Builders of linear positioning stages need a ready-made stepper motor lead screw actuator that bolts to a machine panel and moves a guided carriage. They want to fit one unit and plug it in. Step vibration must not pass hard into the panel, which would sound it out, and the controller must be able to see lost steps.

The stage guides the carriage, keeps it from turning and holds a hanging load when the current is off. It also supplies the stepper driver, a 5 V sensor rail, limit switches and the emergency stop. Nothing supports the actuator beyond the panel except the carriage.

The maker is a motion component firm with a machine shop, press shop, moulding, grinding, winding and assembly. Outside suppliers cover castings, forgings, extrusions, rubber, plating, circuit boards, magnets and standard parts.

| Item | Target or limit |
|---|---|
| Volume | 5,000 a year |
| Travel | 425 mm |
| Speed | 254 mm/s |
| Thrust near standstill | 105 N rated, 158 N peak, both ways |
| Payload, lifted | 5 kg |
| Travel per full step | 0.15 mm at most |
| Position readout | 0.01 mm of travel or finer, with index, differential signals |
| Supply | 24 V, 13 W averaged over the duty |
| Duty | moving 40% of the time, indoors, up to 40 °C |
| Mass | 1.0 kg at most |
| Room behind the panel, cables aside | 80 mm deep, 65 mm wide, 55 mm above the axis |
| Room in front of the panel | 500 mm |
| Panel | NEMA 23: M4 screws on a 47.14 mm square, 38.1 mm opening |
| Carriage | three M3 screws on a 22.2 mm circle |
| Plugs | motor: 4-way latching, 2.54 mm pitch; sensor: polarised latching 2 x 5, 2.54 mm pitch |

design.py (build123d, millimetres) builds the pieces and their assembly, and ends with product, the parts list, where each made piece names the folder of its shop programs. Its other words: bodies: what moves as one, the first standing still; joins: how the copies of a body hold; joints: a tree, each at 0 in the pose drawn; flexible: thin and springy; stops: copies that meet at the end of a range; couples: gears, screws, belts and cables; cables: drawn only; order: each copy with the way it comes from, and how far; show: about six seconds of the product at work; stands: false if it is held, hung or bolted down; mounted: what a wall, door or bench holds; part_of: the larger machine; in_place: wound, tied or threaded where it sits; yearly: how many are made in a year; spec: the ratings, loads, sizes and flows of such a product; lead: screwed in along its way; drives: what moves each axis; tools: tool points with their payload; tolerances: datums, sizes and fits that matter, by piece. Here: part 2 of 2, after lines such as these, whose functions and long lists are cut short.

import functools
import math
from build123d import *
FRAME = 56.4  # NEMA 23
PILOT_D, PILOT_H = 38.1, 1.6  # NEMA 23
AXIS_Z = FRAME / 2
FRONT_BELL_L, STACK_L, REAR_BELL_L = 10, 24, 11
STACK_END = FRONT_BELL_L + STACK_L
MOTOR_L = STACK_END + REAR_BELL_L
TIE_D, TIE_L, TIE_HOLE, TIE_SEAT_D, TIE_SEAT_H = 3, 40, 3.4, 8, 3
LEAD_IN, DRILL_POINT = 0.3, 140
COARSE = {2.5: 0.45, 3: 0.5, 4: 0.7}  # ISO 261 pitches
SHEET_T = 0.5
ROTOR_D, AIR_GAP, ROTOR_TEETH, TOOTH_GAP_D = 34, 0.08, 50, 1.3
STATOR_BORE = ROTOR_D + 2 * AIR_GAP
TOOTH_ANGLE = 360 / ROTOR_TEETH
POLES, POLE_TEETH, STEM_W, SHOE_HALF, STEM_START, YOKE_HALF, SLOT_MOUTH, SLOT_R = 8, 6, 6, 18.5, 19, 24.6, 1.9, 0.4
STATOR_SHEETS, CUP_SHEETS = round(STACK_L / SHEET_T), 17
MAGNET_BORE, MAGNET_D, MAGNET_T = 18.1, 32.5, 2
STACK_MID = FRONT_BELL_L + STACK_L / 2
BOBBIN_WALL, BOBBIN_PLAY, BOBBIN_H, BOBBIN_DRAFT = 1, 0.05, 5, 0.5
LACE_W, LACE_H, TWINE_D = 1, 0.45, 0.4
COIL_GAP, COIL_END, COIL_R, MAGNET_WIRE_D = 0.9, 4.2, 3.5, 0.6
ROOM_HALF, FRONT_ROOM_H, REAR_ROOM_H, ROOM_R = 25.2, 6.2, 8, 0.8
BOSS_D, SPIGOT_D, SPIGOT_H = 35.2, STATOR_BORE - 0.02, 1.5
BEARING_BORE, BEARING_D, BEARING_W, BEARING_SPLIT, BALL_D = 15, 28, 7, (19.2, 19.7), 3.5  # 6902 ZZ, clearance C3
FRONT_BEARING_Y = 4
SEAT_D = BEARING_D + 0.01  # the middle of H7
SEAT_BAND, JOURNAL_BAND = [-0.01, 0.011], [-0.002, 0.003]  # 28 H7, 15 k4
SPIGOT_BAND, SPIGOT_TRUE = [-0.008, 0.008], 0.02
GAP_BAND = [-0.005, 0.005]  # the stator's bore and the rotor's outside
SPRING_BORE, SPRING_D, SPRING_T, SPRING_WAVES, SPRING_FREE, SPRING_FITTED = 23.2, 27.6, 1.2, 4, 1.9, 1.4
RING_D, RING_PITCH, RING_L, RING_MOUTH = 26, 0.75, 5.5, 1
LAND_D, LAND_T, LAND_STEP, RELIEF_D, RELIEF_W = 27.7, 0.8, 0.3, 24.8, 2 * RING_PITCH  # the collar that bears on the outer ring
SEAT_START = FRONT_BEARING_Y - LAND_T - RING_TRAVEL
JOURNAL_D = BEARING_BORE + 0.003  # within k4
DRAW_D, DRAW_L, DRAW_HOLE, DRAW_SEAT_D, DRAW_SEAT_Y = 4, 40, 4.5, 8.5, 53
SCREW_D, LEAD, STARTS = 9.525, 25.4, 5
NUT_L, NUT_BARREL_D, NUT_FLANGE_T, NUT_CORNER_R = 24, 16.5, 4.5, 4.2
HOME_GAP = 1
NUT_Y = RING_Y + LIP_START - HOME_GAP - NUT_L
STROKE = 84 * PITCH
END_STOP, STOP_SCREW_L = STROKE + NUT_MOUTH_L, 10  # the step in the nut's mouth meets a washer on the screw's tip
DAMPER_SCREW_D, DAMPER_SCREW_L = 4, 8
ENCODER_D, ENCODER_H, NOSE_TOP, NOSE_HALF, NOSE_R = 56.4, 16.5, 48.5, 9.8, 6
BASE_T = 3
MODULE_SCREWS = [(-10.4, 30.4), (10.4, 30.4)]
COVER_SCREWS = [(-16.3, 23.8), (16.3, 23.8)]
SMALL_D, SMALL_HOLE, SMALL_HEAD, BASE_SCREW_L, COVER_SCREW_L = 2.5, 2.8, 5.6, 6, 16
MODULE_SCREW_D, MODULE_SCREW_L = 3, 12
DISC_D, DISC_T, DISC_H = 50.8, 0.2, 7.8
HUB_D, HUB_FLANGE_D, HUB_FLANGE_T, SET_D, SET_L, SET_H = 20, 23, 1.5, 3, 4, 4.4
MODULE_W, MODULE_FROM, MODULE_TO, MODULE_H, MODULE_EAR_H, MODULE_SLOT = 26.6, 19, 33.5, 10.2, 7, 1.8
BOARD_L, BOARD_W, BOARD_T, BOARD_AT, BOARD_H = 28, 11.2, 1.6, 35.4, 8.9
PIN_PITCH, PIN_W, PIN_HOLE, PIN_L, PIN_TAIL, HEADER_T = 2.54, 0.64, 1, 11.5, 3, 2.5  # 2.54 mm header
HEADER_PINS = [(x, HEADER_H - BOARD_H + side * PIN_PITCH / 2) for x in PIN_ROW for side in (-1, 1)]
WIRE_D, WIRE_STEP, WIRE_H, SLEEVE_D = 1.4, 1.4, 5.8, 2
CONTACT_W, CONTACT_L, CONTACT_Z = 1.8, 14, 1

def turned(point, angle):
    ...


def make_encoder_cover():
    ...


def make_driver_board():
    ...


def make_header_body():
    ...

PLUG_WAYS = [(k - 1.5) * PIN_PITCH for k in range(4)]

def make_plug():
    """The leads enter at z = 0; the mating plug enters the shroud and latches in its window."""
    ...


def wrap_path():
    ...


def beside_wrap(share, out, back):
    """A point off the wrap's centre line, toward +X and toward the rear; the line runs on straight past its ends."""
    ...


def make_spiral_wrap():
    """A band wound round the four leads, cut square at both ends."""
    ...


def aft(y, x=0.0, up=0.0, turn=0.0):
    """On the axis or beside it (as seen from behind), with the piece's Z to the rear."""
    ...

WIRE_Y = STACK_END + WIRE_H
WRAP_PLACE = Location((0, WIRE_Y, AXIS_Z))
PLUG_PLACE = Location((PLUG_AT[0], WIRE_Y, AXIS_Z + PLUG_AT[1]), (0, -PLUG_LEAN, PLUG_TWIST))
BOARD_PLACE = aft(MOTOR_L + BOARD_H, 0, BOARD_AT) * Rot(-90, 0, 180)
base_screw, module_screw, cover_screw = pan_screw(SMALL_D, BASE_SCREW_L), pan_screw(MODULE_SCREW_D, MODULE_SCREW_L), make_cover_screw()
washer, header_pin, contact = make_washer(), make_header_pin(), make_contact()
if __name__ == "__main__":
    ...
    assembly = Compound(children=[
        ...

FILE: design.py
        *[aft(MOTOR_L + BASE_T + MODULE_EAR_H, *at) * module_screw for at in MODULE_SCREWS],  # Module screw
        BOARD_PLACE * make_driver_board(),  # Driver board-1
        BOARD_PLACE * Pos(0, 0, BOARD_T) * make_header_body(),  # Header body-1
        *[BOARD_PLACE * Pos(x, y, BOARD_T - PIN_TAIL) * header_pin for x, y in HEADER_PINS],  # Header pin
        aft(MOTOR_L) * make_encoder_cover(),  # Encoder cover-1
        *[aft(MOTOR_L + ENCODER_H, *at) * cover_screw for at in COVER_SCREWS],  # Cover screw
        WRAP_PLACE * make_spiral_wrap(),  # Spiral wrap-1
        PLUG_PLACE * make_plug(),  # Plug-1
        *[PLUG_PLACE * Pos(x, 0, CONTACT_Z) * contact for x in PLUG_WAYS],  # Contact
    ])


def copies(name, count, first=1):
    return [f"{name}-{k}" for k in range(first, first + count)]


def one_by_one(names, way, travel):
    return [{"put": [name], "from": way, "travel": travel} for name in names]


def station(at, way):
    return ["motor", list(at), list(way)]


def over_coils(radius, angle, y, sense):
    """A point over the rear end turns (the angle as seen from the front), heading round the axis."""
    x, z = turned((radius, 0), angle)
    u, w = turned((0, sense), angle)
    return station((x, y, AXIS_Z + z), (u, 0, w))


def motor_lead(way, colour, radius, coil_angle):
    """From a contact of the plug through wrap and grommet, round over the end turns, to a sleeved splice at the far side of a coil."""
    x, sense = (way - 1.5) * WIRE_STEP, 1 if way < 2 else -1
    out, back = [(-0.5, -0.5), (-0.5, 0.5), (0.5, -0.5), (0.5, 0.5)][way]
    down, splice = Plane(PLUG_PLACE).z_dir * -1, coil_angle + sense * SPLICE_ANGLE
    points = [station((PLUG_PLACE * Pos(PLUG_WAYS[way], 0, z)).position, down) for z in (CONTACT_Z + CONTACT_L / 4, 0)]
    points += [station(WRAP_PLACE.position + beside_wrap(s / 8, out * WIRE_STEP, back * WIRE_STEP), wrap_path() % (s / 8) * -1) for s in range(8, -1, -1)]
    points += [station((x, WIRE_Y, AXIS_Z + z), (0, 0, -1)) for z in (FRAME / 2, ROOM_HALF + 0.8)]
    points += [over_coils(radius, a, LEADS_Y, sense) for a in range(90 + sense * 20, coil_angle, sense * 30)]
    points += [over_coils(radius, splice, COIL_TOP + WIRE_D / 2, sense)]
    sleeve = [over_coils(radius, a, LEADS_Y, sense) for a in (coil_angle - sense * SPLICE_ANGLE, coil_angle, splice)]
    return {"d": WIRE_D, "finish": f"{colour} plastic", "through": points}, {"d": SLEEVE_D, "finish": "white rubber", "through": sleeve}


def crossover(angle, radius):
    """Magnet wire from one coil to the next of its phase, over the coil between them."""
    heights = [(6, 0.3), (26, 2), (45, 2), (64, 2), (84, 0.3)]
    return {"d": MAGNET_WIRE_D, "finish": "copper", "through": [over_coils(radius, angle + a, COIL_TOP + h, 1) for a, h in heights]}


def lacing(angle):
    """A knotted loop of twine through the bobbin's groove, round its flanges, the end turns and the leads."""
    inner, outer, middle = STEM_START - TWINE_D / 2, YOKE_HALF + TWINE_D / 2, (STEM_START + YOKE_HALF) / 2
    low, rim, top = STACK_END + LACE_H / 2, STACK_END + BOBBIN_H, LEADS_Y + SLEEVE_D / 2 + TWINE_D
    points = []
    for radius, y, out, back in [(middle, top, -1, 0), (inner, rim, 0, -1), (inner, low + TWINE_D, 0, -1), (inner + TWINE_D, low, 1, 0),
                                 (outer - TWINE_D, low, 1, 0), (outer, low + TWINE_D, 0, 1), (outer, rim, 0, 1), (middle, top, -1, 0)]:
        (x, z), (u, w) = turned((radius, 0), angle), turned((out, 0), angle)
        points.append(station((x, y, AXIS_Z + z), (u, back, w)))
    return {"d": TWINE_D, "finish": "#d8c890 plastic", "through": points}


def held(d, z, band, angle=0.0):
    """A round face about a piece's axis, by a point on its skin, with the band of its size."""
    return {"at": [*turned((d / 2, 0), angle), z], "size": band}


def bell_limits(rim, way):
    """Spigot and bearing seat are cut in one chucking with the rim that lies on the stack."""
    seat = rim - way * BEARING_W / 2
    return {"datums": [[(ROOM_HALF + FRAME / 2) / 2, 0, rim], [SEAT_D / 2, 0, seat]],
            "features": [held(SEAT_D, seat, SEAT_BAND), held(SPIGOT_D, rim + way * SPIGOT_H / 2, SPIGOT_BAND) | {"position": SPIGOT_TRUE}]}


def stacked(name, sheets, way):
    """A pack as the die stacks it, from its first sheet to the pierced one."""
    return {"group": name, "steps": [{"put": sheets[:1]}, *one_by_one(sheets[1:], way, 5)]}


COIL_TOP = STACK_END + BOBBIN_WALL + COIL_END
LEADS_Y, INNER_LEAD, OUTER_LEAD, SPLICE_ANGLE = COIL_TOP + SLEEVE_D / 2, 20.6, 22.4, 12
FRONT, REAR, UP = [0, -1, 0], [0, 1, 0], [0, 0, 1]
STATOR = [*copies("Stator lamination", STATOR_SHEETS - 1), "Stator end lamination-1"]
FRONT_CUP, REAR_CUP = [[*copies("Rotor lamination", CUP_SHEETS - 1, 1 + k * (CUP_SHEETS - 1)), f"Rotor end lamination-{k + 1}"] for k in range(2)]
READER_SLIDE = DISC_D / 2 - MODULE_FROM + 0.4
HEADER = "pin header 2 x 5, 2.54 mm, 3 A, gold plated"
# At 3 A rms the motor holds about 1.1 N m, and keeps 0.85 at the weakest point of a step, where it pulls out.
# The thread is greased (PTFE grease, friction 0.12 at most), which gives 0.77 on its lead angle of 45 degrees.
PULL_OUT_TORQUE, EFFICIENCY, RATED_SHARE, RPM = 0.85, 0.75, 2 / 3, 600
PEAK_THRUST = round(2000 * math.pi * PULL_OUT_TORQUE * EFFICIENCY / LEAD)
RATED_THRUST = round(RATED_SHARE * PEAK_THRUST)

product = {
    "name": "NEMA 23 stepper lead screw actuator with damper and encoder",
    "yearly": 5000,
    "pieces": {
        "Front bell": {"folder": "front_bell", "material": "aluminium A380", "finish": "black paint", "inside": "aluminium",
                       "threads": [{"male": False, "d": RING_D, "pitch": RING_PITCH, "from": [0, 0, RING_MOUTH - PILOT_H], "to": [0, 0, SEAT_START]}]},
        "Rear bell": {"folder": "rear_bell", "material": "aluminium A380", "finish": "black paint"},
        "Stator lamination": {"folder": "stator_lamination", "material": "electrical steel M400-50A", "finish": "black paint"},
        "Stator end lamination": {"folder": "stator_end_lamination", "material": "electrical steel M400-50A", "finish": "black paint"},
        "Rotor lamination": {"folder": "rotor_lamination", "material": "electrical steel M400-50A", "finish": "steel"},
        "Rotor end lamination": {"folder": "rotor_end_lamination", "material": "electrical steel M400-50A", "finish": "steel"},
        "Bobbin": {"folder": "bobbin", "material": "PA6-GF30", "finish": "#e8e2cf plastic"},
        "Grommet": {"folder": "grommet", "material": "rubber EPDM", "finish": "black rubber"},
        "Shaft": {"folder": "shaft", "material": "stainless steel 303", "finish": "stainless steel"},
        "Preload ring": {"folder": "preload_ring", "material": "brass C360", "finish": "brass",
                         "threads": [{"male": True, "d": RING_D, "pitch": RING_PITCH, "from": [0, 0, 0], "to": [0, 0, RING_L - LAND_T - RELIEF_W]}]},
        "Lead screw": {"folder": "lead_screw", "material": "stainless steel 303", "finish": "#c9b78f stainless steel"},
        "Nut": {"folder": "nut", "material": "acetal (POM)", "finish": "white plastic"},
        "Inner plate": {"folder": "inner_plate", "material": "steel DC01", "finish": "#a88a3a yellow zinc"},
        "Outer plate": {"folder": "outer_plate", "material": "steel DC01", "finish": "#a88a3a yellow zinc"},
        "Damper ring": {"folder": "damper_ring", "material": "rubber NBR", "finish": "black rubber"},
        "Encoder base": {"folder": "encoder_base", "material": "PBT-GF30", "finish": "black plastic"},
        "Encoder cover": {"folder": "encoder_cover", "material": "PBT-GF30", "finish": "black plastic"},
        "Hub": {"folder": "hub", "material": "aluminium 6061-T6", "finish": "aluminium"},
        "Driver board": {"folder": "driver_board", "material": "FR4", "finish": "green plastic"},
        "Coil": {"bought": f"enamelled copper wire {MAGNET_WIRE_D} mm class 155, 32 turns", "material": "copper", "finish": "copper", "grams": 6.6},
        "Magnet": {"bought": f"NdFeB ring magnet N38SH (150 C) {MAGNET_D} x {MAGNET_BORE} x {MAGNET_T}, axial, supplied unmagnetised", "material": "NdFeB", "finish": "nickel", "grams": 8.6},
        "Bearing inner ring": {"bought": "BEARING 6902"},
        "Bearing outer ring": {"bought": "BEARING 6902"},
        "Wave spring": {"bought": f"nested wave spring for a 28 bore, 3 turns of 0.4, {SPRING_WAVES} waves, {SPRING_FREE} free, 200 N at {SPRING_FITTED}",
                        "material": "spring steel", "finish": "steel", "grams": 1.7, "flexible": True},
        "Tie screw": {"bought": f"long pan head screw DIN 7985, M{TIE_D} x {TIE_L}", "material": "steel", "finish": "zinc steel", "grams": 2.2,
                      "threads": [{"male": True, "d": TIE_D, "pitch": COARSE[TIE_D], "from": [0, 0, 0], "to": [0, 0, -TIE_L]}]},
        "Retaining screw": {"bought": f"ISO4762 M{DRAW_D}x{DRAW_L}"},
        "Retaining washer": {"bought": "small washer ISO 7092, 4.3 x 8 x 0.5", "material": "steel", "finish": "zinc steel", "grams": 0.14},
        "Washer": {"bought": "ISO7089 M4"},
        "Stop screw": {"bought": f"ISO7045 M{DRAW_D}x{STOP_SCREW_L}"},
        "Damper screw": {"bought": f"ISO7045 M{DAMPER_SCREW_D}x{DAMPER_SCREW_L}"},
        "Module insert": {"bought": f"INSERT M{MODULE_SCREW_D}x{BASE_T}"},
        "Cover insert": {"bought": f"INSERT M{SMALL_D}x{BASE_T}"},
        "Base screw": {"bought": f"ISO7045 M{SMALL_D}x{BASE_SCREW_L}"},
        "Module screw": {"bought": f"ISO7045 M{MODULE_SCREW_D}x{MODULE_SCREW_L}"},
        "Cover screw": {"bought": f"ISO10642 M{SMALL_D}x{COVER_SCREW_L}"},
        "Set screw": {"bought": f"ISO4026 M{SET_D}x{SET_L}"},
        "Code disc": {"bought": "film code disc 50.8 mm, 1000 lines with index, to 100 C", "material": "PET", "finish": "clear", "grams": 0.5},
        "Optical module": {"bought": "transmissive optical encoder module, A, B and index, 5 V 60 mA, to 100 C", "material": "PC", "finish": "#3a2018 plastic", "grams": 4},
        "Header body": {"bought": HEADER, "material": "PBT-GF30", "finish": "black plastic", "grams": 0.25},
        "Header pin": {"bought": HEADER, "material": "brass", "finish": "gold", "grams": 0.04},
        "Spiral wrap": {"bought": "spiral cable wrap 6 mm", "material": "LDPE", "finish": "black plastic", "grams": 1},
        "Plug": {"bought": "latching plug housing, 4 ways, 2.54 mm", "material": "PBT-GF30", "finish": "black plastic", "grams": 1},
        "Contact": {"bought": "crimp pin contact 22 AWG, 3 A", "material": "brass", "finish": "gold", "grams": 0.1},
    },
    # Stator and rotor are gauged as packs, after honing and grinding
    "tolerances": {
        "Front bell": bell_limits(FRONT_BELL_L, 1),
        "Rear bell": bell_limits(0, -1),
        "Shaft": {"features": [held(JOURNAL_D, y + BEARING_W / 2, JOURNAL_BAND) for y in (FRONT_BEARING_Y, STACK_END)]},
        **{name: {"features": [held(STATOR_BORE, SHEET_T / 2, GAP_BAND, TOOTH_ANGLE / 2)]} for name in ("Stator lamination", "Stator end lamination")},
        **{name: {"features": [held(ROTOR_D, (SHEET_T - LEAD_IN) / 2, GAP_BAND, TOOTH_ANGLE / 4)]} for name in ("Rotor lamination", "Rotor end lamination")},
    },
    "bodies": {
        "motor": ["Front bell-1"],
        "rotor": ["Shaft-1", *FRONT_CUP, "Magnet-1", *REAR_CUP, *copies("Bearing inner ring", 2), "Lead screw-1", "Retaining screw-1", "Retaining washer-1", "Washer-3", "Stop screw-1", "Hub-1", "Code disc-1", "Set screw-1"],
        "nut": ["Nut-1"],
    },
    "joins": [
        # The dimples interlock the sheets of a pack; each cup is bonded to shaft and magnet as a whole
        *[[a, b, "press"] for pack in (STATOR, FRONT_CUP, REAR_CUP) for a, b in zip(pack, pack[1:])],
        *[[sheet, "Shaft-1", "glue"] for sheet in FRONT_CUP + REAR_CUP],
        *[[cup[0], "Magnet-1", "glue"] for cup in (FRONT_CUP, REAR_CUP)],
        *[[ring, "Shaft-1", "press"] for ring in copies("Bearing inner ring", 2)],
        *[[coil, half, "tie"] for coil in copies("Coil", POLES) for half in copies("Bobbin", 2)],
        # Removable thread locker. The retaining screw takes 3 N m, with which the cone carries about 6 N m
        ["Preload ring-1", "Front bell-1", "glue"], ["Retaining screw-1", "Lead screw-1", "glue"], ["Stop screw-1", "Lead screw-1", "glue"], ["Set screw-1", "Hub-1", "glue"],
        ["Damper ring-1", "Inner plate-1", "overmould"], ["Damper ring-1", "Outer plate-1", "overmould"],
        # The knurled inserts are melted in
        *[[name, "Encoder base-1", "press"] for name in copies("Module insert", 2) + copies("Cover insert", 2)],
        ["Code disc-1", "Hub-1", "glue"],
        ["Driver board-1", "Optical module-1", "solder"],
        *[[pin, "Driver board-1", "solder"] for pin in copies("Header pin", len(HEADER_PINS))],
        *[[pin, "Header body-1", "press"] for pin in copies("Header pin", len(HEADER_PINS))],
        *[[name, "Plug-1", "snap"] for name in copies("Contact", 4)],
    ],
    "joints": [
        {"name": "spindle", "type": "hinge", "on": "motor", "moves": "rotor", "at": [0, STACK_MID, AXIS_Z], "axis": REAR},
        # The host machine's guide keeps the nut from turning; it leaves the screw only with the end stop taken off
        {"name": "travel", "type": "slide", "on": "motor", "moves": "nut", "at": [0, NUT_Y, AXIS_Z], "axis": FRONT, "range": [-HOME_GAP, END_STOP]},
    ],
    "stops": [{"joint": "travel", "at": -HOME_GAP, "between": ["Nut-1", "Preload ring-1"]},
              {"joint": "travel", "at": END_STOP, "between": ["Nut-1", "Washer-3"]}],
    "couples": [{"follows": "spindle", "drive": "travel", "ratio": 360 / LEAD, "between": ["Lead screw-1", "Nut-1"], "starts": STARTS}],
    # Thrust is that near standstill, and falls with speed. The thread back-drives: without current a hanging load sinks
    "drives": [{"joint": "travel", "by": [STATOR[STATOR_SHEETS // 4], FRONT_CUP[CUP_SHEETS // 2]], "rated": RATED_THRUST, "peak": PEAK_THRUST, "speed": RPM / 60 * LEAD, "brake": False}],
    "tools": [{"on": "Nut-1", "at": [0, NUT_Y, AXIS_Z], "payload_kg": 5}],
    # Motor rail: 24 to 48 V from the host's microstep driver, cut by the host's stop button. 22 AWG, 0.64 ohm a phase.
    #   3 A rms a phase for moves, 40% of the time at most, or 2.1 A rms without limit (pulls out at 125 N). At every rest the controller
    #   cuts the current, once the stage holds the load. With half the 3 A left on at rest, or 2.1 A throughout, 10 W would be lost: on the damper at 40 C, case 79 C and winding 97 C.
    #   Phase A: plug 1 (red), coils 1, 3, 5, 7, plug 2 (blue). Phase B: plug 3 (green), coils 6, 4, 2, 8, plug 4 (black).
    #   The coils of a phase are wound left and right in turn. Each lead is gripped by the grommet and lies under two ties or more
    #   before its sleeved splice; the laced stator is dipped in varnish. The host fuses both rails.
    # Encoder rail: 5 V, 0.15 A from the host's controller, by the ten-pin header and the driver board to the optical module.
    #   A, B and index go back through the line driver as three pairs. There is no brake, fan or limit switch.
    "cables": [
        *motor_lead(0, "red", OUTER_LEAD, 180), *motor_lead(1, "blue", INNER_LEAD, 270),
        *motor_lead(2, "green", INNER_LEAD, -45), *motor_lead(3, "black", OUTER_LEAD, -135),
        *[crossover(angle, 23.4) for angle in (90, 0, 270)], *[crossover(angle, 21.5) for angle in (315, 45, 135)],
        *[lacing(angle) for angle in (0, 45, 135, 180, 270)],
    ],
    "order": [
        # The three packs come from the press whole
        stacked("stator pack", STATOR, REAR), stacked("front cup", FRONT_CUP, FRONT), stacked("rear cup", REAR_CUP, REAR),
        # The leads come with the grommet on them, and are spliced and laced before the bore is honed
        {"group": "stator", "steps": [
            {"put": ["@stator pack"]},
            {"put": ["Bobbin-1"], "from": FRONT, "travel": 20}, {"put": ["Bobbin-2"], "from": REAR, "travel": 20},
            {"put": copies("Coil", POLES), "in_place": "wound"}, {"put": ["Grommet-1"], "from": REAR, "travel": 15}]},
        # The flat only brings the cups near their place: until the bond has cured, an indexing fixture with a stepped blade
        # in every fifth tooth gap holds them half a pitch apart, to 0.1 degrees.
        # The rotor is ground before its bearings go on, and stays unmagnetised until the motor is closed
        {"group": "rotor", "steps": [
            {"put": ["Shaft-1"]}, *one_by_one(["@front cup", "Magnet-1", "@rear cup"], REAR, 50),
            {"put": ["Bearing inner ring-1", "Bearing outer ring-1"], "from": FRONT, "travel": 15},
            {"put": ["Bearing inner ring-2", "Bearing outer ring-2"], "from": REAR, "travel": 30}]},
        {"group": "front end", "steps": [{"put": ["Front bell-1"]}, {"put": ["Preload ring-1"], "from": REAR, "travel": 15}]},
        # Both plates are laid in the mould and the rubber is vulcanised between them
        {"group": "damper", "steps": [{"put": ["Inner plate-1"]}, *one_by_one(["Damper ring-1", "Outer plate-1"], FRONT, 10)]},
        {"group": "base", "steps": [{"put": ["Encoder base-1"]}, {"put": copies("Module insert", 2) + copies("Cover insert", 2), "from": REAR, "travel": 10}]},
        {"group": "code wheel", "steps": [{"put": ["Hub-1"]}, {"put": ["Code disc-1"], "from": REAR, "travel": 10}]},
        {"group": "reader", "steps": [
            {"put": ["Driver board-1"]}, {"put": ["Header body-1", *copies("Header pin", len(HEADER_PINS))], "from": UP, "travel": 10},
            {"put": ["Optical module-1"], "from": [0, 0, -1], "travel": 10}]},
        {"put": ["Rear bell-1"]},
        {"put": ["Wave spring-1"], "from": FRONT, "travel": 15},
        {"put": ["@stator"], "from": FRONT, "travel": 15},
        {"put": ["@rotor"], "from": FRONT, "travel": 60},
        {"put": ["@front end"], "from": FRONT, "travel": 20},
        # With the tie screws tight, the preload ring is set, and one axial pulse magnetises the rotor in the closed motor
        {"put": copies("Tie screw", 4), "from": FRONT, "travel": 45},
        {"put": ["@damper"], "from": FRONT, "travel": 10},
        {"put": copies("Washer", 2), "from": REAR, "travel": 45},
        {"put": copies("Damper screw", 2), "from": REAR, "travel": 50},
        {"put": ["Lead screw-1"], "from": FRONT, "travel": 30},
        *one_by_one(["Retaining washer-1", "Retaining screw-1"], REAR, 50),
        {"put": ["@base"], "from": REAR, "travel": 20},
        {"put": copies("Base screw", 2), "from": REAR, "travel": 20},
        {"put": ["@code wheel"], "from": REAR, "travel": 15},
        {"put": ["Set screw-1"], "from": UP, "travel": 10},
        {"put": ["@reader"], "path": [[0, 0, READER_SLIDE], [0, 20, 0]]},
        {"put": copies("Module screw", 2), "from": REAR, "travel": 20},
        {"put": ["Encoder cover-1"], "from": REAR, "travel": 20},
        {"put": copies("Cover screw", 2), "from": REAR, "travel": 20},
        {"put": ["Nut-1"], "from": FRONT, "travel": STROKE + NUT_L + 2, "lead": LEAD, "at": [0, NUT_Y, AXIS_Z]},
        *one_by_one(["Washer-3", "Stop screw-1"], FRONT, 15),
        {"put": ["Plug-1"], "from": list(Plane(PLUG_PLACE).z_dir), "travel": 20},
        {"put": copies("Contact", 4), "from": list(Plane(PLUG_PLACE).z_dir * -1), "travel": 16},
        {"put": ["Spiral wrap-1"], "in_place": "wound"},
    ],
    "show": [
        {"move": {"travel": 400}, "seconds": 2.4}, {"move": {"travel": 200}, "seconds": 1.3},
        {"move": {"travel": 275}, "seconds": 0.7}, {"move": {"travel": 0}, "seconds": 1.8},
    ],
    "stands": False,
    "mounted": ["Outer plate-1"],
    "part_of": "linear positioning stage",
    "spec": {"grams": 850, "size": [None, 518, None], "mates": [["Front bell-1", "NEMA 23"]], "volts": 24, "watts": 13,
             "work": [{"drive": "spindle", "by": "motor", "out": "travel", "travel": 425, "newtons": RATED_THRUST, "rated": 1000 * PULL_OUT_TORQUE}],
             "loads": [{"on": "Nut-1", "newtons": PEAK_THRUST, "way": REAR}, {"on": "Nut-1", "newtons": PEAK_THRUST, "way": FRONT}]},
}
